**Six-axis robot arm for tending injection moulding machines**

**Who needs it, and why**
- Moulding shops want shots lifted out and set down without an operator at the machine.
- We sell through dealers who build the cell. They need one complete arm, with pedestal and take-out tool, that they can service themselves.

**Goals**
- 1,500 a year; a middle-priced product, in which cost counts but downtime counts more.
- Carry 12 kg, tool included, at 1.65 m from the base axis to the wrist centre.
- Lift the wrist centre 2.0 m above the floor, to enter a mould from above.
- Turn 180° each way at the base.
- At least 175°/s at base, shoulder and elbow, 360°/s at the forearm and wrist tilt, 500°/s at the tool flange.
- Return to a point within 0.2 mm.
- The tool grips a 10 mm sprue, and can also lift light flat parts.

**Limits**
- Floor area under the pedestal: 900 × 750 mm.
- Complete mass: 450 kg.
- Bare wrist: 200 mm wide at most, to follow the tool between the mould halves.

**Must fit**
- Tool flange to ISO 9409-1-40-4-M6.
- Our controller and drives, in their own cabinet: 400 V three-phase, 24 V DC, serial position data.
- Shop air at 6 bar.

**Environment and safety**
- Moulding hall, 5 to 45 °C, dust and oil mist; IP54.
- ISO 10218-1. With 24 V present, each axis can be freed alone and moved by hand.
- Position is known after a power cut, without homing.

**Our shop**
- We machine, fabricate, paint, wire and assemble. Regular suppliers cover castings, forgings, mouldings, sheet metal, gears, heat treatment, electronics and drives.

## Design

**The stretched arm sets the drives**

The worst static case is the arm held level with 12 kg. I allow 36 kg for the lower arm, 38 for the elbow with its motors, 12 for the forearm and 10 for the wrist, all estimates. The moment at the shoulder is 9.81 × (36 × 0.35 + 38 × 0.7 + 12 × 1.1 + 10 × 1.5 + 12 × 1.7) = 860 Nm. The elbow sees about 240 Nm.

For the swing, the stretched arm has an inertia of about 120 kg m². A peak of 2,100 Nm accelerates it at 17 rad/s², so 175°/s takes 0.18 s.

**An arm that folds past itself**

The links are 700 mm from shoulder to elbow and 795 mm along the forearm, which passes 115 mm above the elbow axis. With the shoulder 150 mm ahead of the base axis, the reach is 150 + 700 + √(795² + 115²) = 1,653 mm.

A fork at the elbow would support both sides, but the arm below the fork would stand in the forearm's plane and limit the fold. I put the lower arm on one side only. A parallel rod could keep the elbow motor low, but it limits the fold and adds two joints. The shoulder carries the motor at the elbow without a balancer.

**Three hollow main joints**

The harness should run through the joints, where it twists instead of looping outside. That rules out a motor on the joint's axis.

An all-spur drive would need a last wheel of about 220 mm inside a 250 mm drum. At 2,100 Nm its teeth carry 2,100 / 0.11 = 19 kN. With 20 mm of face and module 2.5, bending reaches 19,000 / (20 × 2.5 × 0.4) = 950 MPa, too much even for case-hardened teeth. I buy hollow 59:1 cycloidal gearboxes with built-in main bearings, and put one spur stage before each.

- Base and shoulder: 28:84 teeth, 177:1 in all. A 7.6 Nm motor gives 7.6 × 177 × 0.8 = 1,075 Nm; the gearbox is rated 1,080.
- Elbow: 28:72, 152:1. A 3.8 Nm motor gives 460 Nm; the gearbox is rated 540.

All three use the same pinion. The spur play is divided by 59: 0.16 mm at a 63 mm radius becomes 0.07 mm at full reach. A steel tube of 39 mm bore keeps the oil from the cables.

**Wrist motors behind the wrist**

A 400 W motor laid across the wrist takes 125 mm plus a 42 mm shaft, 167 of the permitted 200 mm before any reducer. So all three wrist motors sit in the elbow housing.

Axis 4 has two spur stages, 40.4:1, and the forearm runs in two 60 × 85 mm tapered roller bearings. Axes 5 and 6 use belts, then two coaxial shafts through the forearm. The price is coupling: turning one wrist axis moves the next, and the controller must correct it.

At the wrist, 25:65 spur pairs drive two 11-tooth pinions, each meshing with a 49-tooth face gear. Spiral bevels would run more quietly and carry more, but need generated teeth and exact setting of both members. A face gear can be milled gap by gap, and its spur pinion needs no exact axial position. One face gear tilts the wrist at 43:1; the other spins the flange through a mitre pair at 29:1.

With 12 kg centred 186 mm from the tilt axis, axis 5 holds 12 × 9.81 × 0.186 = 22 Nm. It gives 46 Nm, as does axis 4. Axis 6 is held to 20 Nm to spare its gears.

**Half a turn each way**

A fixed stop takes its own width out of the circle. Mine is a steel arm that tilts 30° to either side, so the frame can pass 180° before the arm lands on its shoulder. A polyurethane sleeve cushions slow contact. A runaway at 175°/s carries ½ × 120 × 3.05² = 560 J, plus the rotor's share. The 26 × 20 mm arm should bend to absorb it and then be replaced, but it yields at 355 × 20 × 26² / 4 = 1,200,000 Nmm, so 560 J alone bend it 27°; near 30° the frame's lug slips over it. A thicker arm or a deeper lug is needed before release.

**Iron for the long links, aluminium for the housings**

Base, frame, lower arm and forearm tube are cast iron. Aluminium would save about 22 kg in the lower arm, but only 22 × 9.81 × 0.35 = 76 Nm at the shoulder, and would bend 1.6 times as much with the same walls. Elbow, bearing and wrist housings are A356.

At 1,500 a year, sand casting round cores gives closed box shapes without permanent moulds. It generally asks for 2° of draft and 3 mm of stock on machined faces. Aluminium bearing seats are bored tight to hold their rings when warm, so the housings are heated for assembly.

Gears are 16MnCr5, case hardened. Base, frame and lower arm have laser-cut aluminium covers on die-cut gaskets.

**Pedestal and take-out tool**

Standing on the floor, the arm would lift its wrist centre to only 445 + 700 + 803 = 1,948 mm. A 330 mm pedestal of welded 80 × 80 × 4 tube brings it to 2,278 mm. Its 25 mm top takes the arm's three M16 screws.

The tool is a 40 mm square aluminium beam, with a bought sprue gripper at one end and four suction cups on a light frame at the other. It weighs about 6 kg and leaves 6 for a shot in the sprue gripper.

**Position, brakes and hoses**

Every motor has a resolver and a spring-applied brake. A board in the base counts turns, and a lithium pack keeps the count when power is off. A second board feeds each brake through its own diode, so a button frees one axis only.

Freed at the shoulder, the level, loaded arm drops with 860 / 1.5 = 570 N at the wrist, less gear friction: more than a person can hold, and the elbow drops too. So a yellow plate below the row of buttons points at these two, and says that the arm drops and must first hang from a hoist. It sits under the two screws that carry the tray, and needs no new hole in the cover. The manual has the forearm slung just behind the wrist before either button is pressed; raising and lowering the arm this way is to be tested.

The internal harness is tied on both sides of each main joint. Tool air and signals run outside in a conduit, where they can be replaced without opening the arm. A 1,060 mm loop at the wrist gives slack for axis 6; how much of their 400° each way axes 4 and 6 may use with hoses on must be worked out.

**Building and opening it**

The pedestal is welded and painted. Frame, gearboxes and motors go onto the base, then the lower arm and elbow. Forearm and wrist are built on the bench and go on as units. Shims set the wrist meshes without disturbing a bearing. Gear chambers are leak-tested and filled, then the harness is threaded and the covers close.

In service, boards and battery slide out with the base cover. The belts are reached through the elbow's rear cover.

**Check against the brief**

- 12 kg at 1.65 m: met at 1,653 mm, for a load within 0.15 m of the flange axis.
- Wrist height: met, 2.28 m.
- Base turn: met for the arm, ±180°; the outer conduit's slack at both ends is to be tested.
- Speeds: geared for 175, 360 and 500°/s. At 175°/s the three main motors turn at 4,425 to 5,160 rpm, well above the 3,000 rpm of their rated power; the supplier must state their torque there, then to be tested.
- 0.2 mm return: to be tested.
- Sprue and flat parts: gripper and cups provided; holding force to be tested.
- Floor area: met, 816 × 666 mm over the feet, of 900 × 750.
- Mass: met, an estimated 272 + 123 + 6 = 401 kg for arm, pedestal and tool, of 450.
- Wrist width: met, 172 of 200 mm.
- Flange, electrical supplies and serial data: met. The tool runs on 6 bar; its valves and the regulator for the arm's 0.2 bar purge belong to the cell.
- IP54 and the temperature range: seals, gaskets and the purge; to be tested. The wrist motors' heat in their closed housing at 45 °C is still to be calculated.
- ISO 10218-1: each brake has its own release button, and a plate warns at shoulder and elbow, but these two don't count as safe to free until the slung arm has been tested; moving the arm by hand through its gears, and the rest, to be tested, once the base stop is strengthened.
- Position after a power cut: kept while the battery lasts; its life isn't shown, and follows from its capacity and the board's drain, both still to be had.
- Cost at 1,500 a year: not costed; quotes must come first.
- Service by dealers: boards, battery and belts sit behind covers; changing gearboxes and wrist bearings is still to be tried.

Besides the base stop, the tool is the weak spot. Its mass centre lies about 0.3 m off the flange axis, so it alone takes 6 × 9.81 × 0.3 = 18 of axis 6's 20 Nm when the beam and flange axis are level. The cups, 0.72 m out on the same side, can then lift only 2 / (9.81 × 0.72) = 0.3 kg. I have yet to ask what the flat parts weigh; for more, the cups must move inward. Beyond about 90° of tilt it can strike the forearm, and in folded poses the frame, so the controller must narrow the ranges. The last gears of axes 4 and 6 reach an estimated 1,400 to 1,500 MPa of flank pressure at peak torque; their life is to be calculated for the real cycle, then tested. If it is short, they need wider teeth or lower peaks.

design.py (build123d, millimetres) builds the pieces and their assembly, and ends with product, the parts list, where each made piece names the folder of its shop programs. Its other words: bodies: what moves as one, the first standing still; joins: how the copies of a body hold; joints: a tree, each at 0 in the pose drawn; couples: gears, screws, belts and cables; followers: pushed along until they touch; order: each copy with the way it comes from, and how far; show: about six seconds of the product at work; stands: false if it is held, hung or bolted down; mounted: what a wall, door or bench holds; pushed: stays until it is moved on; yearly: how many are made in a year; spec: the ratings, loads, sizes and flows of such a product; drives: what moves each axis; tools: tool points with their payload; harnesses: wires and cables with their ends, holds and runs, cut to length. Part 1 of 5:

FILE: design.py
"""Six-axis industrial arm, 12 kg at 1.65 m, on its pedestal, with a take-out tool for an injection moulder."""

import math
from bisect import bisect
from collections import defaultdict, namedtuple
from contextlib import contextmanager
from functools import cache
from itertools import accumulate

from build123d import *


# ---------------------------------------------------------------- axes
# Each link has its own frame: x forward, y to the robot's left, z up, with the lower arm upright and the forearm level.
PEDESTAL_H = 330
SHOULDER_X, SHOULDER_Z = 150, 445
LOWER_ARM, ELBOW_RISE, FOREARM, FLANGE_X = 700, 115, 795, 85
POSE = (6, -31, 54, 0, 67, 22)
RANGES = ((-180, 180), (-95, 155), (-180, 75), (-400, 400), (-120, 120), (-400, 400))

BASE = Pos(0, 0, PEDESTAL_H) * Rot(0, 0, -90)
FRAME = BASE * Rot(0, 0, POSE[0])
LOWER = FRAME * Pos(SHOULDER_X, 0, SHOULDER_Z) * Rot(0, POSE[1], 0)
ELBOW = LOWER * Pos(0, 0, LOWER_ARM) * Rot(0, POSE[2], 0)
NOSE = ELBOW * Pos(0, 0, ELBOW_RISE)
TUBE = NOSE * Rot(POSE[3], 0, 0)
WRIST = TUBE * Pos(FOREARM, 0, 0)
TILT = WRIST * Rot(0, POSE[4], 0)
FLANGE = TILT * Rot(POSE[5], 0, 0)
TOOL = FLANGE * Pos(FLANGE_X, 0, 0) * Rot(0, -90, 0)

# ---------------------------------------------------------------- drawing helpers
DRAFT, STOCK = 2, 3
TIGHT, PILOT_PLAY = 0.012, 0.12  # on the diameter: a bearing ring's interference, and the play of a large pilot in its milled bore
warm_seat = lambda d: round(0.9994 * d, 3)  # a bearing's seat in aluminium, tight up to 70 C
PITCH = {3: 0.5, 4: 0.7, 5: 0.8, 6: 1, 8: 1.25, 10: 1.5, 12: 1.75, 16: 2}
CLEAR = {3: 3.4, 4: 4.5, 5: 5.5, 6: 6.6, 8: 9, 10: 11, 12: 13.5, 16: 18.5}
NORMALS = {"+X": (1, 0, 0), "-X": (-1, 0, 0), "+Y": (0, 1, 0), "-Y": (0, -1, 0), "+Z": (0, 0, 1), "-Z": (0, 0, -1)}


def face_at(normal, x=0, y=0, z=0):
    """A work plane that looks along an axis. Its own axes are y, z on +X; -y, z on -X; x, z on -Y; -x, z on +Y; x, y on +Z; x, -y on -Z."""
    across = {"+X": "+Y", "-X": "-Y", "+Y": "-X"}.get(normal, "+X")
    return Plane((x, y, z), NORMALS[across], NORMALS[normal])


def moved(plane, u=0, v=0, w=0):
    return Plane(plane.from_local_coords((u, v, w)), plane.x_dir, plane.z_dir)


def back(plane):
    return Plane(plane.origin, plane.x_dir, -plane.z_dir)


def polar(radius, degrees):
    return radius * math.cos(math.radians(degrees)), radius * math.sin(math.radians(degrees))


def circle_of(count, diameter, first=0):
    return [polar(diameter / 2, first + 360 * k / count) for k in range(count)]


def grid_of(width, height, u=0, v=0):
    return [(u + a * width / 2, v + b * height / 2) for a, b in ((1, 1), (-1, 1), (-1, -1), (1, -1))]


def oblong(u0, u1, v0, v1, radius):
    return [(u0, v0, radius), (u1, v0, radius), (u1, v1, radius), (u0, v1, radius)]


def flipped(corners):
    """The same corners or spots as seen from behind."""
    return [(-c[0], *c[1:]) for c in corners[::-1]]


def turned_by(corners, degrees):
    c, s = polar(1, degrees)
    return [(u * c - v * s, u * s + v * c, *radius) for u, v, *radius in corners]


def outline(corners, plane=Plane.XY):
    """A face through corners (u, v) or (u, v, radius)."""
    points, marks = [Vector(*c[:2]) for c in corners], []
    for k, (corner, p) in enumerate(zip(corners, points)):
        a, b = (points[k - 1] - p).normalized(), (points[(k + 1) % len(points)] - p).normalized()
        radius, half = (*corner, 0)[2], math.radians(a.get_angle(b)) / 2
        leg = radius / math.tan(half)
        marks.append((p + a * leg, p + (a + b).normalized() * (radius / math.sin(half) - radius), p + b * leg) if radius else (p,))
    edges = []
    for mark, following in zip(marks, marks[1:] + marks[:1]):
        edges += [Edge.make_three_point_arc(*mark)] if len(mark) == 3 else []
        edges += [Edge.make_line(mark[-1], following[0])] if (mark[-1] - following[0]).length > 1e-6 else []
    return plane * Face(Wire(edges))


def disc(diameter, plane=Plane.XY):
    return plane * Face(Wire.make_circle(diameter / 2))


def round_body(profile, plane=Plane.XY):
    """Corners (r, z) or (r, z, radius), revolved about the plane's normal."""
    return plane * Solid.revolve(outline(profile, Plane.XZ), 360, Axis.Z)


def rod(diameter, z0, z1, plane=Plane.XY):
    return Solid.make_cylinder(diameter / 2, z1 - z0, plane.offset(z0))


def prism(corners, z0, z1, plane=Plane.XY):
    return Solid.extrude(outline(corners, plane.offset(z0)), plane.z_dir * (z1 - z0))


def inset(corners, by):
    """Anticlockwise corners, moved inward."""
    points, out = [Vector(*c[:2]) for c in corners], []
    for k, (corner, p) in enumerate(zip(corners, points)):
        a, b = (p - points[k - 1]).normalized(), (points[(k + 1) % len(points)] - p).normalized()
        q = p + Vector(-a.Y - b.Y, a.X + b.X) * (by / (1 + a.dot(b)))
        out.append((q.X, q.Y, corner[2] - math.copysign(1, a.cross(b).Z) * by if len(corner) > 2 else 0))
    return out


def drafted(corners, plane, height, edge=0, draft=DRAFT):
    """A block that narrows from the plane to that height, which may be negative; its far edge is rounded."""
    far = plane.offset(height)
    ends = outline(corners, plane), outline(inset(corners, abs(height) * math.tan(math.radians(draft))), far)
    block = Solid.make_loft([f.outer_wire() for f in ends], ruled=True)
    return block.fillet(edge, [e for e in block.edges() if abs(far.to_local_coords(e.center()).Z) < 1e-4]) if edge else block


def boss(diameter, plane, height, edge=2):
    return round_body([(0, 0), (diameter / 2, 0), (diameter / 2 - abs(height) * math.tan(math.radians(DRAFT)), height, edge), (0, height)], plane)


def section(x, y0, y1, z0, z1, n):
    """The outline across X of a link that parts at z = 0. n: 2 an ellipse, 6 nearly square, above and below the parting."""
    y, half, edges = (y0 + y1) / 2, (y1 - y0) / 2, []
    for high, power in zip((z1, z0), n):
        lean = math.tan(math.radians(DRAFT)) * abs(high)
        turns = [k * math.pi / 400 for k in range(401)]
        rise = [math.sin(t) ** (2 / power) if 0 < k < 400 else 0 for k, t in enumerate(turns)]
        fine = [Vector(x, y + (half - lean * r) * math.copysign(abs(math.cos(t)) ** (2 / power), math.cos(t)), high * r) for t, r in zip(turns, rise)]
        run = [0, *accumulate((b - a).length for a, b in zip(fine, fine[1:]))]
        spots = [(bisect(run, s := run[-1] * k / 16) - 1, s) for k in range(1, 16)]
        points = [fine[0], *(fine[i] + (fine[i + 1] - fine[i]) * ((s - run[i]) / (run[i + 1] - run[i])) for i, s in spots), fine[-1]]
        ways = [Vector(0, -lean, way * high).normalized() * (run[-1] / 16) for way in (1, -1)]
        edges.append(Edge.make_spline(points, ways, parameters=list(range(17)), scale=False))
    return Wire(edges)


def sculpted(rows, plane=Plane.XY, count=14):
    """A smooth solid along the plane's x through rows (x, y0, y1, z0, z1, n above, n below)."""
    rates = [[(v - u) / (b[0] - a[0]) for u, v in zip(a, b)] for a, b in zip(rows, rows[1:])]
    slopes = [rates[0], *([2 * p * q / (p + q) if p * q > 0 else 0 for p, q in zip(a, b)] for a, b in zip(rates, rates[1:])), rates[-1]]
    wires = []
    for i in range(count):
        x = rows[0][0] + (rows[-1][0] - rows[0][0]) * i / (count - 1)
        k = min(bisect([r[0] for r in rows], x), len(rows) - 1) - 1
        h = rows[k + 1][0] - rows[k][0]
        t = (x - rows[k][0]) / h
        r = [(1 + 2 * t) * (1 - t) ** 2 * a + t * (1 - t) ** 2 * h * p + t * t * (3 - 2 * t) * b + t * t * (t - 1) * h * q for a, b, p, q in zip(rows[k], rows[k + 1], slopes[k], slopes[k + 1])]
        wires.append(plane * section(*r[:5], r[5:]))
    return Solid.make_loft(wires)


# Machined features. Each lies on a work plane that looks at the tool, and reaches from rise above it to depth below it.
Bore = namedtuple("Bore", "name at d depth rise cored lead", defaults=(0, 0, 0))  # cored: what is open already; lead: chamfer at the mouth
Pocket = namedtuple("Pocket", "name at corners depth rise", defaults=(0,))
Facing = namedtuple("Facing", "name at corners rise")  # open on all sides
Holes = namedtuple("Holes", "name at spots d depth kind rise", defaults=("drilled", 0))  # drilled, pointed, flat, sunk, reamed, tapped, tapped through or fine


def pitch_of(holes):
    return {"tapped": PITCH.get(holes.d), "tapped through": PITCH.get(holes.d), "fine": 1.5}.get(holes.kind)


def drill_size(holes):
    """Diameter and depth of the drill's full width."""
    if pitch := pitch_of(holes):
        return round(holes.d - pitch, 2), holes.depth + 3 * pitch
    return (holes.d - 0.2, holes.depth + 1) if holes.kind == "reamed" else (holes.d, holes.depth)


def cut_by(feature):
    """The solids that a feature removes."""
    f = feature
    if isinstance(f, Holes) and f.kind == "sunk":
        return [round_body([(0, 0), (f.d / 2, 0), (0, -f.d / 2)], moved(f.at, *spot)) for spot in f.spots]
    if isinstance(f, Holes):
        d, depth = drill_size(f)
        tip = 0 if f.kind == "flat" else d / 2 * math.tan(math.radians(31 if f.kind == "pointed" else 20))
        pilot = [(d / 2, -f.depth), (d / 2, -depth)] if depth > f.depth else []
        return [round_body([(0, f.rise), (f.d / 2, f.rise), (f.d / 2, -f.depth), *pilot, (0, -depth - tip)], moved(f.at, *spot)) for spot in f.spots]
    if isinstance(f, Bore):
        r = f.d / 2
        mouth = [(r, -f.lead), (r + f.lead, 0), *[(r + f.lead, f.rise)] * (f.rise > 0)] if f.lead else [(r, f.rise)]
        return [round_body([(0, -f.depth), (r, -f.depth), *mouth, (0, f.rise)], f.at)]
    return [prism(f.corners, -getattr(f, "depth", 0), f.rise, f.at)]


def machine(features):
    if features:
        add([solid for feature in features for solid in cut_by(feature)], mode=Mode.SUBTRACT)


def threads_of(features):
    return [{"male": False, "d": f.d, "pitch": pitch_of(f), "from": moved(f.at, *spot).origin, "to": moved(f.at, *spot, -f.depth).origin}
            for f in features if isinstance(f, Holes) and pitch_of(f) for spot in f.spots]


def steps(z, *lengths, inside=False, edge=0.5):
    """A turned outline (r, z) from z on, through (diameter, to z) steps and (diameter, to diameter, to z) cones. Each end is chamfered."""
    points = []
    for *d, to in lengths:
        points, z = points + [p for p in ((d[0] / 2, z), (d[-1] / 2, to)) if p not in points], to
    (r0, z0), (r1, z1), out = points[0], points[-1], edge if inside else -edge
    return [*([(r0 + out, z0), (r0, z0 + edge)] if r0 and edge else [points[0]]), *points[1:-1], *([(r1, z1 - edge), (r1 + out, z1)] if r1 and edge else [points[-1]])]


Turned = namedtuple("Turned", "outside inside", defaults=((),))


def half_section(turned):
    """Half of a turned piece's section, in the XZ plane."""
    ends = [(0, turned.outside[0][1]), (0, turned.outside[-1][1])]
    return outline([*turned.outside, *(turned.inside or ends)[::-1]], Plane.XZ)


Teeth = namedtuple("Teeth", "module count z0 z1 shift backlash", defaults=(0, 0.08))  # backlash: taken off each tooth
CLOSE = 0.005  # backlash of the gears of axes 4 to 6, which are paired by tooth thickness to the measured centres, and lapped together


def tip_d(teeth):
    return teeth.module * (teeth.count + 2 + 2 * teeth.shift)


def centres(a, b):
    return a.module * (a.count + b.count) / 2


def base_r(teeth):
    return teeth.module * teeth.count / 2 * math.cos(math.radians(20))


def involute(angle):
    return math.tan(angle) - angle


def tooth_half(teeth, r):
    """Half the degrees that a tooth spans at a radius."""
    angle = math.radians(20)
    at_base = (math.pi / 2 + 2 * teeth.shift * math.tan(angle) - teeth.backlash / teeth.module) / teeth.count + involute(angle)
    return math.degrees(at_base - involute(math.acos(min(base_r(teeth) / r, 1))))


def tooth_gaps(teeth):
    """All that lies outside an involute spur gear of 20 degrees, as a face at z0. A tooth stands on +x."""
    z, tip, half = teeth.count, tip_d(teeth) / 2 + 0.05, lambda r: tooth_half(teeth, r)
    root = tip - 0.05 - 2.25 * teeth.module
    low, edges = max(base_r(teeth), root), []
    arcs = [(0, 0.1, 0.3), (0.3, 0.6, 1)] if z < 20 else [(0, 0.45, 1)]
    for k in range(z):
        mid = 360 * k / z
        for side in (-1, 1):
            edges += [Edge.make_three_point_arc(*(polar(r := low + share * (tip - low), mid + side * half(r)) for share in arc)) for arc in arcs]
            edges += [Edge.make_line(polar(root, mid + side * half(low)), polar(low, mid + side * half(low)))] if low > root else []
        edges.append(Edge.make_line(polar(tip, mid - half(tip)), polar(tip, mid + half(tip))))
        edges.append(Edge.make_line(polar(root, mid + half(low)), polar(root, mid + 360 / z - half(low))))
    return Plane.XY.offset(teeth.z0) * Face(Wire.make_circle(tip + 1), [Wire.combine(edges)[0]])


def hob(teeth):
    extrude(tooth_gaps(teeth), teeth.z1 - teeth.z0, dir=(0, 0, 1), mode=Mode.SUBTRACT)


Keyway = namedtuple("Keyway", "width reach z0 z1")
Splineway = namedtuple("Splineway", "corners z0 z1")
KEY_DEPTHS = {3: (1.8, 1.4), 4: (2.5, 1.8), 5: (3, 2.3), 6: (3.5, 2.8)}  # DIN 6885: in the shaft and in the hub


def keyway(d, side, z0, z1):
    return Keyway(side, d / 2 + KEY_DEPTHS[side][1], z0, z1)


def key_floor(d, side, z):
    return face_at("+X", d / 2 - KEY_DEPTHS[side][0], 0, z)


def keyseat(d, side, z, length):
    """P9, so that the key is tight."""
    half = side / 2 - 0.015
    return Pocket("keyseat", face_at("+X", d / 2, 0, z), oblong(-half, half, -length / 2, length / 2, half), KEY_DEPTHS[side][0], 0.2)


def broach(way):
    corners = way.corners if isinstance(way, Splineway) else oblong(0, way.reach, -way.width / 2, way.width / 2, 0)
    add(prism(corners, way.z0, way.z1), mode=Mode.SUBTRACT)


Plate = namedtuple("Plate", "thickness corners holes windows", defaults=((),))  # corners, or a diameter; holes: (diameter, spots)


def blank(plate):
    """A flat piece's face, with its holes and windows."""
    rim = outline(plate.corners) if isinstance(plate.corners, list) else disc(plate.corners)
    holes = [disc(d, moved(Plane.XY, *spot)) for d, spots in plate.holes for spot in spots] + [outline(w) for w in plate.windows]
    return Face(rim.outer_wire(), [h.outer_wire() for h in holes])


def flat_piece(plate, cuts=()):
    with BuildPart() as piece:
        extrude(blank(plate), plate.thickness, dir=(0, 0, 1))
        machine(cuts)
    return piece.part


def turned_piece(turned, cuts=(), teeth=None, broached=None):
    with BuildPart() as piece:
        revolve(half_section(turned), Axis.Z)
        machine(cuts)
        if broached:
            broach(broached)
        if teeth:
            hob(teeth)
    return piece.part


# ---------------------------------------------------------------- the three main joints, inside
# Each is drawn on the face that the gearbox's case is bolted to, with z toward the output and the motor on +x.
Gearbox = namedtuple("Gearbox", "flange pilot hub flange_h case_h length case_circle case_screw hub_circle hub_screw grams")
Motor = namedtuple("Motor", "side length spigot circle screw shaft shaft_l")
LARGE_GEARBOX = Gearbox(222, 176, 135, 24, 56, 70, 200, 10, 98, 12, (8600, 7400, 1500))
SMALL_GEARBOX = Gearbox(174, 138, 112, 20, 47, 60, 157, 8, 92, 10, (4700, 4100, 1200))
LARGE_MOTOR = Motor(120, 200, 80, 145, 8, 19, 50)
ELBOW_MOTOR = Motor(100, 140, 75, 115, 8, 19, 50)
WRIST_MOTOR = Motor(60, 125, 40, 70, 4, 11, 42)
ROLL_MOTOR = Motor(60, 125, 40, 70, 4, 8, 34)
MOTOR_FACE, GEAR_FLOOR, GEAR_WALL, PILOT_DEPTH, HUB_RECESS = -105, -41, -52, 15, 4
CABLE_TUBE_D, CABLE_BORE, TUBE_SEAL, OUTPUT_OIL_R = 45, 39, (45, 58, 7), 57
MAIN_PINION_TEETH = Teeth(1.5, 28, 68, 86)
LARGE_WHEEL_TEETH, ELBOW_WHEEL_TEETH = Teeth(1.5, 84, 0, 16), Teeth(1.5, 72, 0, 16)
INPUT_D, INPUT_END, INPUT_SCREWS = 74, -24, circle_of(6, 62)
CENTRING_TOP, SHOULDER_Y, ELBOW_Y = 140, -10, -32
MOTOR_2_ANGLE, MOTOR_3_ANGLE = -14, -74

MainJoint = namedtuple("MainJoint", "at gearbox motor wheel twist")  # twist: sets the motor square to its housing
toward = lambda degrees: (polar(1, degrees)[0], 0, polar(1, degrees)[1])
JOINT_1 = MainJoint(Plane((0, 0, CENTRING_TOP + LARGE_GEARBOX.length), (-1, 0, 0), (0, 0, -1)), LARGE_GEARBOX, LARGE_MOTOR, LARGE_WHEEL_TEETH, 0)
JOINT_2 = MainJoint(Plane((SHOULDER_X, SHOULDER_Y, SHOULDER_Z), toward(MOTOR_2_ANGLE), (0, -1, 0)), LARGE_GEARBOX, LARGE_MOTOR, LARGE_WHEEL_TEETH, MOTOR_2_ANGLE)
JOINT_3 = MainJoint(Plane((0, ELBOW_Y, 0), toward(MOTOR_3_ANGLE), (0, -1, 0)), SMALL_GEARBOX, ELBOW_MOTOR, ELBOW_WHEEL_TEETH, MOTOR_3_ANGLE)


def motor_face(joint):
    """The motor's seat, looking at the motor, with x square to the housing."""
    seat = back(moved(joint.at, centres(joint.wheel, MAIN_PINION_TEETH), 0, MOTOR_FACE))
    return Plane(seat.location * Rot(0, 0, joint.twist))


def case_screws(gearbox):
    return circle_of(12, gearbox.case_circle, 15)


def motor_screws(motor):
    return circle_of(4, motor.circle, 45)


def gearbox_room(joint, mouth):
    """What the core leaves open for gearbox, wheel and cable tube, out to mouth."""
    g = joint.gearbox
    wide, pilot, hole = g.flange / 2 + 3, g.pilot / 2 - STOCK, CABLE_BORE / 2
    return round_body([(0, GEAR_WALL - 4), (hole, GEAR_WALL - 4), (hole, GEAR_FLOOR + STOCK), (tip_d(joint.wheel) / 2, GEAR_FLOOR + STOCK), (tip_d(joint.wheel) / 2, -PILOT_DEPTH + 2),
                       (pilot, -PILOT_DEPTH + 2), (pilot, STOCK), (wide, STOCK), (wide + 1, mouth), (0, mouth)], joint.at)


def pinion_tunnel(joint):
    """The wall round the pinion, which crosses the cable room from the motor's seat into the back wall of the oil chamber."""
    seat = joint.motor.circle / 2 + 9
    return round_body([(0, 10), (seat, 10), (seat, -12), (joint.motor.spigot / 2 + 5, -14), (36, -22), (36, -82), (0, -82)], motor_face(joint)).fuse(
        *(rod(20, -25, 0, moved(motor_face(joint), *spot)) for spot in motor_screws(joint.motor)))


def pinion_room(joint):
    return round_body([(0, -80), (24, -80, 4), (24, STOCK), (23, 30), (0, 30)], motor_face(joint))


def joint_cuts(joint):
    """Seats and threads for a gearbox, its tube seal and its motor."""
    g, m, seat = joint.gearbox, joint.motor, motor_face(joint)
    return [Bore("gearbox face", joint.at, g.flange + 3, 0, STOCK, g.pilot - 2 * STOCK),
            Bore("gearbox pilot", joint.at, g.pilot + PILOT_PLAY, PILOT_DEPTH + 1, 0, tip_d(joint.wheel), 0.8),
            Bore("wheel chamber", joint.at.offset(-PILOT_DEPTH - 1), tip_d(joint.wheel) + 6, -GEAR_FLOOR - PILOT_DEPTH - 1, 0, CABLE_BORE),
            Bore("tube seal seat", joint.at.offset(GEAR_FLOOR), TUBE_SEAL[1], TUBE_SEAL[2], 0, CABLE_BORE, 0.8),
            Bore("tube passage", joint.at.offset(GEAR_FLOOR - TUBE_SEAL[2]), CABLE_TUBE_D + 3, 5, 0, CABLE_BORE),
            Holes("case screws", joint.at, case_screws(g), g.case_screw, 18.5, "tapped"),
            Facing("motor face", seat, oblong(-m.side / 2 - 8, m.side / 2 + 8, -m.side / 2 - 8, m.side / 2 + 8, 12), STOCK + 1),
            Bore("O-ring recess", seat, m.spigot + 8, 2.4, 0, 48),
            Bore("motor spigot H7", seat.offset(-2.4), m.spigot, 4.6, 0, 48, 0.5),
            Bore("pinion tunnel", seat.offset(-7), 55, 68, 0, 55),
            Bore("tunnel end", seat.offset(-75), 55, 14.5),  # runs out into the gearbox pilot
            Holes("motor screws", seat, motor_screws(m), m.screw, 15, "tapped")]


def hub_cuts(at, gearbox, face_d, spots, grip):
    """The recess that centres a link on a gearbox's output, with the bolt holes. at: the recess's floor."""
    mouth = at.offset(HUB_RECESS)
    return [Bore("hub face", mouth, face_d, 0, STOCK + 1, 40),
            Bore("hub recess", mouth, gearbox.hub + PILOT_PLAY, HUB_RECESS, 0, 40, 0.8),
            Holes("hub screws", at, spots, CLEAR[gearbox.hub_screw], grip + 1)]


def post_cuts(at, seat=20, rise=8):
    """A spot face with an M6 thread, for a tie post, a damper or an earth lead."""
    return [Holes("spot face", at, [(0, 0)], seat, 0, "flat", rise), Holes("M6 thread", at, [(0, 0)], 6, 12, "tapped")]


def plug_cuts(at, depth, rise=6, tapped=11):
    """An oil plug's seat, and the way to the oil."""
    return [Holes("oil plug seat", at, [(0, 0)], 20, 0, "flat", rise), Holes("oil plug", at, [(0, 0)], 10, tapped, "tapped"), Holes("oil way", at, [(0, 0)], 8.5, depth)]


def dowel_cuts(at, spots, depth, d=6, play=1):
    """What slides onto two dowels: a slot that points at the reamed hole takes up the error in their distance, and still fixes the turn."""
    slot, hole = (moved(at, *spot).origin for spot in spots)
    return [Holes("dowel", at, spots[1:], d, depth, "reamed"), Pocket("dowel slot", Plane(slot, hole - slot, at.z_dir), oblong(-(d + play) / 2, (d + play) / 2, -d / 2, d / 2, 2.8), depth + 0.3)]


def sync_mark(at, radius, degrees, length=16, depth=2.5):
    """A notch on each side of a joint. A 5 mm gauge blade enters both when the axis stands at zero."""
    return Pocket("sync mark", Plane(at.location * Rot(0, 0, degrees)), oblong(radius - length / 2, radius + length / 2, -2.5, 2.5, 2.2), depth, 1.5)


# ---------------------------------------------------------------- base
BASE_TOP, BASE_REAR, FOOT_H, BASE_SOLE = 120, -370, 35, 3
BASE_BOLTS = [(260, 0), (-130, 210), (-130, -210)]
CENTRING_SCREWS, CENTRING_PILOT = circle_of(12, 312, 15), 200
BASE_CAP = (180, 12)
BASE_BACK = face_at("-X", BASE_REAR, 0, 87)
BASE_COVER_SCREWS = [(u, v) for u in (-110, 0, 110) for v in (-69, 69)]
STOP_SEAT, BASE_EARTH = face_at("+X", 214, 0, 104), face_at("-X", BASE_REAR + 35, 92, 90)
STOP_PIVOT, STOP_SPIGOT, STOP_SHANK, STOP_TILT, STOP_SHOULDER = 24, 10, 26, 30, 35  # the arm tilts until its shank lies on a shoulder of this height
stop_flank = lambda v: (round((STOP_SHANK / 2 + v * math.sin(math.radians(STOP_TILT))) / math.cos(math.radians(STOP_TILT)), 2), v, 10)
STOP_ROOM = [(stop_flank(17)[0], -25, 20), stop_flank(17), stop_flank(60)]
BASE_CUTS = [
    *[Bore("foot pad", face_at("-Z", x, y), 76, 0, STOCK + 1) for x, y in BASE_BOLTS],
    Bore("cap face", face_at("-Z", z=1), 212, 0, STOCK + 1, BASE_CAP[0] - 6),
    Bore("cap seat", face_at("-Z", z=1), BASE_CAP[0], BASE_CAP[1], 0, BASE_CAP[0] - 6, 0.8),
    Holes("anchor bolts", face_at("-Z"), BASE_BOLTS, CLEAR[16], FOOT_H + 1),
    *[Bore("locating sleeve H7", face_at("-Z", x, y), 25, 9, 0, CLEAR[16], 0.5) for x, y in BASE_BOLTS[1:]],
    Bore("top face", face_at("+Z", z=BASE_TOP), 352, 0, STOCK + 1, CENTRING_PILOT - 6),
    Bore("centring bore", face_at("+Z", z=BASE_TOP), CENTRING_PILOT + PILOT_PLAY, 14, 0, CENTRING_PILOT - 6, 0.8),
    Holes("centring flange", face_at("+Z", z=BASE_TOP), CENTRING_SCREWS, 10, 18.5, "tapped"),
    Holes("bolt seats", face_at("+Z", z=FOOT_H), BASE_BOLTS, 33, 0, "flat", 8),
    Facing("cover face", BASE_BACK, oblong(-140, 140, -95, 95, 10), 6.5),
    Holes("cover screws", BASE_BACK, BASE_COVER_SCREWS, 6, 13.5, "tapped"),
    *post_cuts(BASE_EARTH),
    Pocket("stop arm seat", STOP_SEAT, STOP_ROOM + flipped(STOP_ROOM), 0, 28),
    Bore("stop pin seat", STOP_SEAT, STOP_PIVOT, STOP_SPIGOT, lead=0.5),
    Holes("stop pin", STOP_SEAT.offset(-STOP_SPIGOT), [(0, 0)], 12, 21, "tapped")]


@cache
def base_skin():
    sole = face_at("+Z", z=BASE_SOLE)
    with BuildPart() as skin:
        add(round_body([(0, BASE_SOLE), (218, BASE_SOLE), (208, 104, 14), (172, BASE_TOP - 4), (171, BASE_TOP + STOCK), (0, BASE_TOP + STOCK)]))
        box = drafted(oblong(BASE_REAR - 9, -100, -130, 130, 8), sole, 168, 7)
        add(box & prism([(BASE_REAR - 5.5, 0), (-120, 0), (-120, 100), (-185, 112), (-232, 168, 25), (BASE_REAR - 2, 168)], -140, 140, face_at("-Y")))
        add(drafted([(150, -78, 5), (302, -58, 22), (302, 58, 22), (150, 78, 5)], sole, FOOT_H, 5))
        shoulder = STOP_SEAT.origin.Z + STOP_SHOULDER
        room_to_bend = prism([(-42, shoulder), (42, shoulder), (132, shoulder + 50), (-132, shoulder + 50)], 190, 310, face_at("+X")) & prism([(205, 130), (300, 130), (300, 200), (202, 200)], -140, 140, face_at("-Y"))
        for y0, y1, high in ((-70, -40, 156), (40, 84, 184)):
            rib = drafted([(174, y0, 9), (296, max(y0, -66), 9), (296, min(y1, 66), 9), (174, y1, 9)], sole, high - BASE_SOLE, 2)
            add((rib & prism([(160, 0), (292, 0), (288, 40), (252, high - 34, 60), (224, high + 1), (160, high + 1)], -90, 90, face_at("-Y"))) - room_to_bend)
        add(drafted(oblong(178, 240, -54, 54, 9), sole, shoulder - BASE_SOLE))
        for x, y in BASE_BOLTS[1:]:
            foot = Plane(sole.origin, (x, y, 0), (0, 0, 1))
            reach = math.hypot(x, y)
            add(drafted([(160, -62, 5), (reach + 32, -40, 22), (reach + 32, 40, 22), (160, 62, 5)], foot, FOOT_H, 5))
            for side in (-33, 33):
                slope = prism([(170, -5), (reach + 14, -5), (reach + 12, 30), (196, 103), (170, 103)], -60, 60, Plane(sole.origin, foot.x_dir, -foot.y_dir))
                add(drafted(oblong(180, reach + 20, side - 8, side + 8, 5), foot, 110) & slope)
        for x, y in BASE_BOLTS:
            add(boss(56, face_at("-Z", x, y, BASE_SOLE), BASE_SOLE + STOCK))
        add(boss(204, face_at("-Z", z=BASE_SOLE), 5))
    return skin.part


@cache
def base_core():
    with BuildPart() as core:
        add(round_body([(0, -25), (BASE_CAP[0] / 2 - 4, -25), (BASE_CAP[0] / 2 - STOCK, -2), (BASE_CAP[0] / 2 - STOCK, 17), (102, 17), (112, 11), (208, 11, 8), (200, 97, 8), (178, 104, 4), (170, 93, 4),
                        (142, 93, 4), (130, 108, 4), (CENTRING_PILOT / 2 - STOCK, 108), (CENTRING_PILOT / 2 - STOCK, 124), (CENTRING_PILOT / 2 - 4, 150), (0, 150)]))
        add(prism([(BASE_REAR + 19, 12, 6), (-150, 12), (-150, 92), (-192, 104), (-236, 160, 18), (BASE_REAR + 19, 160, 6)], -116, 116, face_at("-Y")))
        add(prism(oblong(-104, 104, -60, 60, 14), -24, 45, BASE_BACK))
        add(prism(oblong(168, 230, -20, 20, 6), 84, 130), mode=Mode.SUBTRACT)
        add(prism(oblong(-40, 9, -9, 9, 8), -20, STOCK, BASE_EARTH), mode=Mode.SUBTRACT)
    return core.part


def casting(skin, core, cuts):
    with BuildPart() as piece:
        add(skin)
        if core:
            add(core, mode=Mode.SUBTRACT)
        machine(cuts)
    return piece.part


def make_base():
    return casting(base_skin(), base_core(), BASE_CUTS)


CENTRING_H, CENTRING_RIM, CENTRING_SPIGOT = CENTRING_TOP - BASE_TOP, 14, 4
HUB_SCREWS = circle_of(8, LARGE_GEARBOX.hub_circle, 22.5)
DRAIN_1, DRAIN_RIB_H = face_at("+Y", 0, 155, 12), 23  # axis 1 drains through the gearbox's output and a rib of the flange
CENTRING_CUTS = [
    *hub_cuts(face_at("+Z", z=CENTRING_H), LARGE_GEARBOX, 200, HUB_SCREWS, CENTRING_H + 8),
    Holes("screw seats", face_at("+Z", z=CENTRING_RIM), CENTRING_SCREWS, 20, 0, "flat", 8),
    Holes("rim screws", face_at("+Z", z=CENTRING_RIM), CENTRING_SCREWS, CLEAR[10], CENTRING_RIM + 5),
    Holes("oil well", face_at("+Z", z=CENTRING_H), [(0, OUTPUT_OIL_R)], 8.5, 11),
    sync_mark(face_at("+Z", z=DRAIN_RIB_H), 130, 90, 24),
    Bore("spigot face", face_at("-Z", z=-CENTRING_SPIGOT), 220, 0, STOCK + 1, 40),
    *plug_cuts(DRAIN_1, 97, 16)]
CENTRING_SOLE = Bore("sole round the spigot", face_at("-Z"), 350, 0, CENTRING_SPIGOT + STOCK, CENTRING_PILOT - 0.08)


@cache
def centring_flange_skin():
    hub = CENTRING_H + HUB_RECESS + STOCK
    with BuildPart() as skin:
        add(round_body([(27, -7), (103, -7), (104, -STOCK), (169.8, -STOCK), (170, 0), (169, 16, 4), (140, 18), (94, 21), (90, hub), (28, hub), (26, 0)]))
        add(drafted(oblong(-14, 14, 80, 167, 5), Plane.XY, DRAIN_RIB_H, 2))
    return skin.part


def make_centring_flange():
    with BuildPart() as piece:
        add(centring_flange_skin())
        add(cut_by(CENTRING_SOLE)[0] - rod(CENTRING_SOLE.cored, -10, 1), mode=Mode.SUBTRACT)
        machine(CENTRING_CUTS)
    return piece.part


# ---------------------------------------------------------------- frame
FRAME_SIDE, DECK, NOSE_UNDER, FRAME_SKIRT = 91, 311, 224, 158
FRAME_WINDOW = face_at("+Y", 90, FRAME_SIDE + 4, 400)
FRAME_COVER_SCREWS = [(u, v) for u in (-52, 52) for v in (-88, 0, 88)]
SUMP, SUMP_R = Plane((SHOULDER_X, 16, SHOULDER_Z), toward(MOTOR_2_ANGLE - 60), (0, 1, 0)), 107  # runs down between two screws of gearbox 2
FRAME_PLUGS = [  # seat, and depth to the oil
    (face_at("-Y", -84, -116, 288), 92),  # axis 1, filler and vent
    (face_at("-Y", 0, -147, 243), 86),  # axis 1, level
    (face_at("+Z", SHOULDER_X, 14, 569), 62),  # axis 2, filler and vent
    (face_at("+Y", SHOULDER_X + 24, 84, SHOULDER_Z + 59), 56),  # axis 2, level
    (moved(SUMP, SUMP_R, 0, 73), 70)]  # axis 2, drain
FRAME_GLAND, FRAME_TIE = face_at("+Z", -58, 88, DECK - 3), face_at("+Y", 92, 44, 348)
STOP_PAD, STOP_PAD_BACK, STOP_OVERRUN = 32, 80, 1.5  # forward stop of axis 2: side of its face, x of its back, degrees past the range
FRAME_CUTS = [
    *joint_cuts(JOINT_1), *joint_cuts(JOINT_2),
    Bore("skirt", face_at("-Z", z=FRAME_SKIRT), 300, 0, 12, 226),
    Bore("drum rim", JOINT_2.at.offset(63), 260, 0, STOCK + 1, 226),
    Facing("cover face", FRAME_WINDOW, oblong(-70, 70, -106, 106, 12), 42),
    Holes("cover screws", FRAME_WINDOW, FRAME_COVER_SCREWS, 6, 13.5, "tapped"),
    Holes("gland seat", FRAME_GLAND, [(0, 0)], 26, 0, "flat", 5),
    Holes("gland", FRAME_GLAND, [(0, 0)], 16, 7.5, "fine"),
    sync_mark(face_at("-Z", z=FRAME_SKIRT), 122, -90, 20), sync_mark(face_at("-Y", *JOINT_2.at.offset(63).origin), 119, -45),
    *post_cuts(FRAME_TIE), *[cut for seat, depth in FRAME_PLUGS for cut in plug_cuts(seat, depth, 8)]]


def ridged(z0, z1):
    """Room between two levels that close in from the parting at y = 0, for draft."""
    fall = 200 * math.tan(math.radians(1.2))
    return prism([(-200, z0 + fall), (0, z0), (200, z0 + fall), (200, z1 - fall), (0, z1), (-200, z1 - fall)], -400, 400, face_at("+X"))


def stop_pad():
    """The pad that the lower arm's front damper meets squarely. It is drafted from the parting."""
    stopped = Pos(SHOULDER_X, 0, SHOULDER_Z) * Rot(0, RANGES[1][1] + STOP_OVERRUN, 0)
    tip = Plane(stopped * DAMPER_SEATS[1].offset(DAMPER_H).location)
    low, high = (moved(tip, 0, way * STOP_PAD / 2).origin for way in (1, -1))
    corners = [(STOP_PAD_BACK, low.Z, 3), (low.X, low.Z, 3), (high.X, high.Z, 3), (STOP_PAD_BACK, high.Z, 3)]
    return drafted(inset(corners, tip.origin.Y * math.tan(math.radians(DRAFT))), face_at("-Y"), STOP_PAD / 2 - tip.origin.Y, 2)


@cache
def frame_skin():
    parting, shoulder = face_at("-Y"), face_at("-Y", SHOULDER_X, 0, SHOULDER_Z)
    slab = [(40, NOSE_UNDER, 10), (240, NOSE_UNDER, 14), (244, 338, 16), (303, 354, 14), (303, 496, 20), (226, 573, 70), (18, 573, 118), (14, 300, 20)]
    with BuildPart() as skin:
        add(round_body([(0, 140), (126, 140), (128, 186), (150, 204, 14), (150, 270, 18), (122, DECK + 4), (0, DECK + 4)]) & ridged(FRAME_SKIRT - 6, DECK))
        add(drafted(slab, parting, -FRAME_SIDE, 6) & prism([(-10, 200), (110, 200), (110, 482), (36, 576, 50), (-10, 576)], -50, 350, face_at("+X")))
        add(drafted(slab, parting, 12, 6))
        add(round_body([(0, 0), (125, 0), (122, 76, 2), (0, 76)], shoulder))
        add(drafted([(50, NOSE_UNDER + 2, 10), (222, NOSE_UNDER + 2, 12), (212, 300, 20), (176, 312, 8), (176, 350, 10), (50, 400, 10)], parting, 70, 7))
        add(prism(oblong(-149, -19, -65, 65, 12), 262, DECK + 9) & ridged(250, DECK + 8) & drafted([(-146, 262), (-19, 262), (-19, DECK + 9), (-149, DECK + 9)], parting, 66).fuse(
            drafted([(-146, 262), (-19, 262), (-19, DECK + 9), (-149, DECK + 9)], parting, -66)))
        for side in (42, -42):  # lug that meets the stop arm
            add(drafted([(-240, 190, 5), (-120, 190, 5), (-120, 262, 5), (-240, 220, 8)], parting, side) & prism([(-244, -11), (-124, -40), (-124, 40), (-244, 11)], 180, 270))
        add(stop_pad())
        add(boss(28, FRAME_PLUGS[0][0].offset(-40), 40 + STOCK))
        add(drafted(oblong(-63, 63, -63, 63, 12), motor_face(JOINT_2).offset(-12), 12 + STOCK))
        add(drafted(oblong(-64, 64, -100, 100, 16), FRAME_WINDOW.offset(-12), 12 + STOCK))
    return skin.part


@cache
def frame_core():
    with BuildPart() as core:
        room = prism([(26, 237, 8), (231, 235, 8), (235, 346, 24), (293, 363, 8), (293, 492, 12), (221, 563, 62), (28, 563, 108)], 8 - FRAME_SIDE, 3, face_at("-Y"))
        add(room & prism([(-10, 200), (100, 200), (100, 481), (32, 567, 42), (-10, 567)], -50, 350, face_at("+X")))
        add(round_body([(0, 238), (141, 238, 6), (141, 268, 10), (118, DECK - 10, 6), (0, DECK - 10)]))
        add(prism([(60, 239), (209, 239, 6), (202, 293, 12), (168, 303), (60, 303)], -50, 60, face_at("-Y")))
        add(prism([(62, 295), (160, 295), (160, 318, 6), (116, 320, 60), (62, 356, 6)], 14, 58, face_at("-Y")))  # hollows the saddle under the shoulder drum
        for joint in (JOINT_1, JOINT_2):
            add(round_body([(0, 5), (121, 5), (119, -29, 8), (76, -29, 5), (73, GEAR_WALL, 5), (0, GEAR_WALL)], joint.at), mode=Mode.SUBTRACT)
            add(pinion_tunnel(joint), mode=Mode.SUBTRACT)
        add([rod(22, -depth, 0, seat) for seat, depth in FRAME_PLUGS], mode=Mode.SUBTRACT)
        add([prism(oblong(55, SUMP_R + 14, -14, 14, 12), -12, 14, SUMP), rod(18, -50, STOCK, FRAME_TIE)], mode=Mode.SUBTRACT)
        add([rod(18, -20, 0, moved(FRAME_WINDOW, *spot)) for spot in FRAME_COVER_SCREWS], mode=Mode.SUBTRACT)
        add(prism(oblong(-78, 78, -114, -84, 12), -10, 60, FRAME_WINDOW), mode=Mode.SUBTRACT)
        add([gearbox_room(JOINT_1, 90), gearbox_room(JOINT_2, 95), pinion_room(JOINT_1), pinion_room(JOINT_2)])
        add(prism(oblong(55, SUMP_R + 5, -7, 7, 6), -6, 6, SUMP))
        add(prism(oblong(-42, 42, -80, 80, 14), -24, 28, FRAME_WINDOW))
    return core.part


def make_frame():
    return casting(frame_skin(), frame_core(), FRAME_CUTS)


# ---------------------------------------------------------------- lower arm
ARM_PARTING, ARM_WALL, ARM_OUTSIDE = -128, 7, -184
ARM_ROWS = [(18, 112, -82), (150, 95, -83), (300, 82, -86), (500, 72, -90), (696, 66, -93)]  # height, half width, inner face
SHOULDER_HUB = face_at("+Y", y=SHOULDER_Y - LARGE_GEARBOX.length)
ELBOW_HUB = face_at("+Y", 0, ELBOW_Y - SMALL_GEARBOX.length, LOWER_ARM)
ELBOW_SCREWS = circle_of(8, SMALL_GEARBOX.hub_circle, -90)[1:]  # the harness takes the eighth place
SHOULDER_GRIP, ELBOW_GRIP = 16, 74
SHOULDER_CAP, ELBOW_CAP = (120, 12), (68, 8)
ARM_WINDOW = face_at("+Y", 0, -83, 305)
ARM_COVER_SCREWS = [(u, v) for u in (-36, 36) for v in (-95, 0, 95)]
DAMPER_SEATS = [face_at("-X", -95, -104, 150), face_at("+X", 89, -104, 215), face_at("-X", -69, -108, 612), face_at("+X", 69, -108, 612)]
CONDUIT_SEATS = [face_at("-Y", -25, ARM_OUTSIDE - 2, z) for z in (420, 560)]
BRACKET_SEATS = [face_at("-Y", x, ARM_OUTSIDE - 2, z) for x, z in (*grid_of(120, 200, 0, 290), (0, 190))]  # for the user's equipment
ARM_TIES, ARM_EARTH = [face_at("+Y", 12, -160, z) for z in (265, 345)], face_at("+Y", -8, -160, 376)
LOWER_ARM_CUTS = [
    *hub_cuts(SHOULDER_HUB, LARGE_GEARBOX, 244, HUB_SCREWS, SHOULDER_GRIP + STOCK),
    *hub_cuts(ELBOW_HUB, SMALL_GEARBOX, 160, ELBOW_SCREWS, ELBOW_GRIP),
    Facing("cover face", ARM_WINDOW, oblong(-52, 52, -112, 112, 12), STOCK + 1),
    Holes("cover screws", ARM_WINDOW, ARM_COVER_SCREWS, 6, 13.5, "tapped"),
    Bore("shoulder cap face", face_at("-Y", y=ARM_OUTSIDE), 150, 0, STOCK + 1, 110),
    Bore("shoulder cap seat", face_at("-Y", y=ARM_OUTSIDE), *SHOULDER_CAP, 0, 112, 0.8),
    Bore("way for the screws", face_at("-Y", y=ARM_OUTSIDE + SHOULDER_CAP[1]), 118.4, 7, 0, 112),
    Bore("shoulder screw seat", back(SHOULDER_HUB.offset(-SHOULDER_GRIP)), 118, 0, STOCK + 1, 50),
    Bore("elbow cap face", face_at("-Y", 0, ARM_OUTSIDE, LOWER_ARM), 140, 0, STOCK + 1, 58),
    Bore("elbow cap seat", face_at("-Y", 0, ARM_OUTSIDE, LOWER_ARM), *ELBOW_CAP, 0, 60, 0.8),
    Holes("elbow screw seats", face_at("-Y", 0, ARM_OUTSIDE, LOWER_ARM), ELBOW_SCREWS, 18, ELBOW_HUB.origin.Y - ELBOW_GRIP - ARM_OUTSIDE, "flat"),
    sync_mark(SHOULDER_HUB.offset(HUB_RECESS), 114, 225), sync_mark(ELBOW_HUB.offset(HUB_RECESS), 69, 0),
    *[cut for seat in DAMPER_SEATS + CONDUIT_SEATS for cut in post_cuts(seat, 30)],
    *[cut for seat in (*BRACKET_SEATS, *ARM_TIES, ARM_EARTH) for cut in post_cuts(seat, 25)]]


def arm_beam(wall=0):
    """The lower arm's beam, flat outside between two long bevels; with a wall, the room in it."""
    wires = []
    for z, half, inner in ARM_ROWS:
        side = [(half * 0.66, ARM_OUTSIDE + 1, 14), (half - 1.5, ARM_OUTSIDE + 25, 14), (half, ARM_PARTING, 60), (half - 2, inner, 12)]
        wires.append(outline(inset(side + flipped(side), wall), face_at("+Z", z=z)).outer_wire())
    return Solid.make_loft(wires)


@cache
def lower_arm_skin():
    shoulder, elbow = face_at("+Y", y=ARM_PARTING), face_at("+Y", 0, ARM_PARTING, LOWER_ARM)
    with BuildPart() as skin:
        add(arm_beam())
        add(round_body([(0, -59), (68, -59), (70, -54), (118, -28, 8), (120, 0), (118, 55), (0, 55)], shoulder))
        add(round_body([(0, -59), (60, -59), (72, -42, 10), (74, 0), (72, 43), (0, 43)], elbow))
        add(drafted(oblong(-47, 47, -107, 107, 14), ARM_WINDOW.offset(-14), 14 + STOCK))
        for seat in DAMPER_SEATS:
            x, y, z = seat.origin
            inner, outer = x - math.copysign(24, x), x + math.copysign(4, x)
            pad = oblong(min(inner, outer), max(inner, outer), z - 15, z + 15, 6)
            add([drafted(pad, face_at("-Y", y=ARM_PARTING), height, 3) for height in (ARM_PARTING - y - 14, 8)])
        for seat in CONDUIT_SEATS:
            add(boss(24, seat.offset(-14), 14 + STOCK))
        add([boss(19, seat.offset(-24), 24 + STOCK) for seat in BRACKET_SEATS])
    return skin.part


@cache
def lower_arm_core():
    shoulder, elbow = face_at("+Y", y=ARM_PARTING), face_at("+Y", 0, ARM_PARTING, LOWER_ARM)
    with BuildPart() as core:
        add(arm_beam(ARM_WALL) - rod(138, -80, 80, elbow))
        add(rod(150, 29, 60, shoulder), mode=Mode.SUBTRACT)
        add([rod(20, -21, 0, seat) for seat in DAMPER_SEATS + CONDUIT_SEATS + BRACKET_SEATS] + [rod(18, -20, STOCK, seat) for seat in (*ARM_TIES, ARM_EARTH)], mode=Mode.SUBTRACT)
        add(prism(oblong(-45, 45, -105, 105, 12), -21, 0, ARM_WINDOW), mode=Mode.SUBTRACT)
        add(round_body([(0, -85), (55, -85), (56, -59), (56, -38), (78, -38), (110, -22, 8), (110, 40, 6), (84, 40), (76, 29), (26, 29), (26, 56), (25, 80), (0, 80)], shoulder))
        add(round_body([(0, -85), (29, -85), (30, -59), (30, 10), (24, 26), (24, 44), (23, 70), (0, 70)], elbow))
        add(prism(oblong(-20, 20, -38, 18, 10), 615, LOWER_ARM - 5, face_at("+Z", y=ARM_PARTING)))
        add(prism(oblong(-26, 26, -88, 88, 14), -30, 28, ARM_WINDOW))
    return core.part


def make_lower_arm():
    return casting(lower_arm_skin(), lower_arm_core(), LOWER_ARM_CUTS)


# ---------------------------------------------------------------- elbow housing and the forearm's bearing housing
HOUSE_FRONT, HOUSE_REAR, GEAR_COVER_T, NOSE_PLATE, NOSE_END = 121, -104, 12, 184, 240
GEAR_FACE = HOUSE_FRONT + GEAR_COVER_T
HOUSE_RIM = oblong(-86, 106, -96, 122, 16)  # y and z about axis 4
HOUSE_SCREWS = grid_of(164, 190, 10, 13)
HOUSE_MOUTH = [(-56, -80, 6), (78, -80, 6), (92, -66, 6), (92, 92, 6), (76, 110, 6), (-56, 110, 6), (-77, 88, 6), (-77, -60, 6)]
HOUSE_FACE, HOUSE_BACK = face_at("+X", HOUSE_FRONT, 0, ELBOW_RISE), face_at("-X", HOUSE_REAR, 8, 146)
HOUSE_DOWELS = [(-40, -88), (99, 10)]
REAR_COVER_SCREWS = grid_of(152, 142)
ELBOW_STOP = face_at("-Y", polar(130, 37.5)[0], -85, polar(130, 37.5)[1])
ELBOW_PLUGS, ELBOW_TIE = [(face_at("-Z", 20, -2, -127), 32), (face_at("-X", -96, -3, 0), 42)], face_at("-X", -58, -4, 90)  # drain and filler
ELBOW_STOP_SPIGOT, ELBOW_STOP_H = (20, 6), 27
REAR_OPENING = [(-55, -75, 8), (55, -75, 8), (81, -49, 8), (81, 49, 8), (57, 73, 8), (-57, 73, 8), (-81, 49, 8), (-81, -49, 8)]  # motors 5 and 6 pass it
ELBOW_GLAND, PURGE_PORT = face_at("+Y", 21, 68, 0), Plane((108, 104, 62), (1, 0, 0), (0, 1, 0))
ELBOW_HOUSING_CUTS = [
    *joint_cuts(JOINT_3),
    Bore("drum rim", JOINT_3.at.offset(54), 206, 0, STOCK + 1, 178),
    Facing("front face", HOUSE_FACE, inset(HOUSE_RIM, -8), 9),
    Holes("bearing housing", HOUSE_FACE, HOUSE_SCREWS, 10, 22.5, "tapped"),
    *dowel_cuts(HOUSE_FACE, HOUSE_DOWELS, 9),
    Facing("rear face", HOUSE_BACK, oblong(-104, 104, -130, 100, 12), 9),
    Holes("cover screws", HOUSE_BACK, REAR_COVER_SCREWS, 6, 13, "tapped"),
    Holes("stop pin face", ELBOW_STOP, [(0, 0)], 33, 0, "flat", 5),
    Bore("stop pin seat H7", ELBOW_STOP, ELBOW_STOP_SPIGOT[0], ELBOW_STOP_SPIGOT[1] + 0.5, lead=0.5),
    Holes("stop pin", ELBOW_STOP.offset(-ELBOW_STOP_SPIGOT[1] - 0.5), [(0, 0)], 12, 19.5, "tapped"),
    sync_mark(face_at("-Y", *JOINT_3.at.offset(54).origin), 94, 180),
    Holes("gland seat", ELBOW_GLAND, [(0, 0)], 24, 0, "flat", 8),
    Holes("gland", ELBOW_GLAND, [(0, 0)], 16, 7.5, "fine"),
    Holes("air port seat", PURGE_PORT, [(0, 0)], 14, 0, "flat", 5),
    Holes("air port", PURGE_PORT, [(0, 0)], 6, 12, "tapped through"),
    *post_cuts(ELBOW_TIE), *[cut for plug in ELBOW_PLUGS for cut in plug_cuts(*plug)]]


@cache
def elbow_housing_skin():
    parting = face_at("-Y")
    box = [(-60, 10, 20), (116, 22, 16), (116, 236, 16), (HOUSE_REAR - 5.5, 234, 16), (HOUSE_REAR - 5.5, 56, 18)]
    collar = oblong(92, HOUSE_FRONT + 5.5, ELBOW_RISE - 98, ELBOW_RISE + 124, 9)
    pad = motor_face(JOINT_3)
    x, _, z = pad.origin
    with BuildPart() as skin:
        add([drafted(box, parting, 85, 12), drafted(box, parting, -101, 12)])
        add([drafted(collar, parting, 86, 5), drafted(collar, parting, -106, 5)])
        add(round_body([(0, -70), (82, -70, 14), (97, -20, 20), (100, 0), (97, 89), (0, 89)], parting))
        add([drafted(oblong(x - 55, x + 55, z - 57, z + 55, 16), parting, height, edge) for height, edge in ((-pad.origin.Y - STOCK, 0), (34, 12))])
    return skin.part


@cache
def elbow_housing_core():
    parting = face_at("-Y")
    with BuildPart() as core:
        add(prism(HOUSE_MOUTH, HOUSE_REAR - HOUSE_FRONT + 20, 40, HOUSE_FACE) - prism([(-54, 17), (-103, 62), (-103, 17)], -110, 110, parting))
        add(prism(REAR_OPENING, -24, 40, HOUSE_BACK))
        add(round_body([(0, -62), (76, -62, 8), (88, -20, 4), (0, -20)], parting))
        add(prism(oblong(-44, 44, -46, 44, 10), -53, -11, motor_face(JOINT_3)))
        add(round_body([(0, -20), (64, -20, 5), (68, 6, 5), (97, 6, 6), (97, 100), (0, 100)], parting), mode=Mode.SUBTRACT)
        add([pinion_tunnel(JOINT_3), rod(32, -36.5, 0, ELBOW_STOP), rod(18, -45, STOCK, ELBOW_TIE)], mode=Mode.SUBTRACT)
        add([gearbox_room(JOINT_3, 85), pinion_room(JOINT_3)])
    return core.part


def make_elbow_housing():
    return casting(elbow_housing_skin(), elbow_housing_core(), ELBOW_HOUSING_CUTS)


# The pieces along axis 4 are drawn with z along the forearm, x to the left and y up.
ROLL_PINION_TEETH, COUNTER_WHEEL_TEETH = Teeth(1, 14, 13, 26, 0.4, CLOSE), Teeth(1, 88, 134, 144, -0.4, CLOSE)
COUNTERSHAFT_TEETH, ROLL_WHEEL_TEETH = Teeth(1.25, 14, 144, 164, 0.4, CLOSE), Teeth(1.25, 90, 146, 163, -0.4, CLOSE)

COUNTER_ANGLE, ROLL_MOTOR_ANGLE = 90, 11.5
COUNTER_BEARING, COUNTER_NEEDLES, NEEDLES_SUNK = (12, 28, 8), (12, 16, 10), 0.5  # the ball bearing locates the countershaft; its front journal floats in the needles
COUNTER_AT = polar(centres(COUNTERSHAFT_TEETH, ROLL_WHEEL_TEETH), COUNTER_ANGLE)
ROLL_MOTOR_AT = tuple(a + b for a, b in zip(COUNTER_AT, polar(centres(ROLL_PINION_TEETH, COUNTER_WHEEL_TEETH), ROLL_MOTOR_ANGLE)))
TUBE_BEARING, NOSE_SEAL, GEAR_ROOM_END = (60, 85, 17), (70, 90, 8), 165
TUBE_BEARINGS_AT = (GEAR_ROOM_END + 1, NOSE_END - NOSE_SEAL[2] - TUBE_BEARING[2] - 1)
GEAR_COVER_SCREWS = [(-72, 34), (-24, -74), (82, 20), (-48, 104)]
GEAR_ROOM = [(-30, -64, 30), (64, -64, 50), (72, 60, 30), (70, 114, 24), (-26, 114, 30), (-64, 56, 40), (-63, -26, 30)]
NOSE_BACK = Plane((0, 0, GEAR_FACE), (-1, 0, 0), (0, 0, -1))
NOSE_PLUGS = [face_at("+Z", x, y, NOSE_PLATE - 2) for x, y in ((48, 90), (-16, 99))]  # filler and vent; they drain it with the forearm hanging
BEARING_HOUSING_CUTS = [
    Facing("cover face", NOSE_BACK, flipped(inset(HOUSE_RIM, -8)), STOCK + 1),
    Pocket("gear room floor", NOSE_BACK.offset(GEAR_FACE - GEAR_ROOM_END), flipped(inset(GEAR_ROOM, 3)), 0, STOCK + 1),
    Bore("tube passage", NOSE_BACK.offset(GEAR_FACE - GEAR_ROOM_END), 79, 52, 0, 72),
    Bore("rear bearing seat", NOSE_BACK.offset(GEAR_FACE - GEAR_ROOM_END), warm_seat(TUBE_BEARING[1]), TUBE_BEARING[2] + 1, 0, 79, 0.5),
    Bore("needle bearing seat", moved(NOSE_BACK, -COUNTER_AT[0], COUNTER_AT[1], GEAR_FACE - GEAR_ROOM_END), COUNTER_NEEDLES[1] - 2 * TIGHT, COUNTER_NEEDLES[2] + NEEDLES_SUNK, lead=0.5),
    Holes("gear cover screws", NOSE_BACK, flipped(GEAR_COVER_SCREWS), 5, 12, "tapped"),
    Holes("dowels", NOSE_BACK, flipped(HOUSE_DOWELS), 6, 10, "reamed"),
    Bore("nose face", face_at("+Z", z=NOSE_END), 180, 0, STOCK + 1, 72),
    Bore("seal seat", face_at("+Z", z=NOSE_END), NOSE_SEAL[1], NOSE_SEAL[2], 0, 72, 0.8),
    Bore("front bearing seat", face_at("+Z", z=NOSE_END - NOSE_SEAL[2]), warm_seat(TUBE_BEARING[1]), TUBE_BEARING[2] + 1, 0, 72, 0.5),
    Holes("screw seats", face_at("+Z", z=NOSE_PLATE), HOUSE_SCREWS, 18, 13, "flat", 1),
    Holes("screws", face_at("+Z", z=NOSE_PLATE - 13), HOUSE_SCREWS, CLEAR[10], 42),
    sync_mark(face_at("+Z", z=NOSE_END), 78, 90), *[cut for plug in NOSE_PLUGS for cut in plug_cuts(plug, 24)]]


@cache
def bearing_housing_skin():
    parting = face_at("+Z", z=GEAR_FACE - STOCK)
    with BuildPart() as skin:
        add(drafted(HOUSE_RIM, parting, NOSE_PLATE - GEAR_FACE + STOCK, 5, 1.5))
        add(round_body([(0, NOSE_PLATE - 8), (84, NOSE_PLATE - 8), (82, NOSE_END + STOCK), (0, NOSE_END + STOCK)]))
        add(drafted(GEAR_ROOM, parting, GEAR_ROOM_END - GEAR_FACE, 2), mode=Mode.SUBTRACT)
    return skin.part


@cache
def bearing_housing_core():
    return round_body([(0, 150), (36, 150), (36, 189), (50, 189, 3), (53, 180, 3), (74, 180, 6), (73, 228, 5), (55, 228, 5), (52, 208, 3), (36, 208), (36, 244), (35, 268), (0, 268)])


def make_bearing_housing():
    return casting(bearing_housing_skin(), bearing_housing_core(), BEARING_HOUSING_CUTS)


REAR_COVER_RIM, REAR_COVER_H, REAR_COVER_LUG = oblong(-90, 90, -85, 85, 18), 26, 5
REAR_COVER_CUTS = [
    Facing("rim", face_at("-Z"), inset(REAR_COVER_RIM, -8), STOCK + 1),
    Holes("screw seats", face_at("+Z", z=REAR_COVER_LUG), REAR_COVER_SCREWS, 13, 0, "flat", 4),
    Holes("screws", face_at("+Z", z=REAR_COVER_LUG), REAR_COVER_SCREWS, CLEAR[6], REAR_COVER_LUG + 0.5)]
REAR_COVER_ROOM = [(-53, -77, 12), (53, -77, 12), (82, -48, 12), (82, 48, 12), (53, 77, 12), (-53, 77, 12), (-82, 48, 12), (-82, -48, 12)]
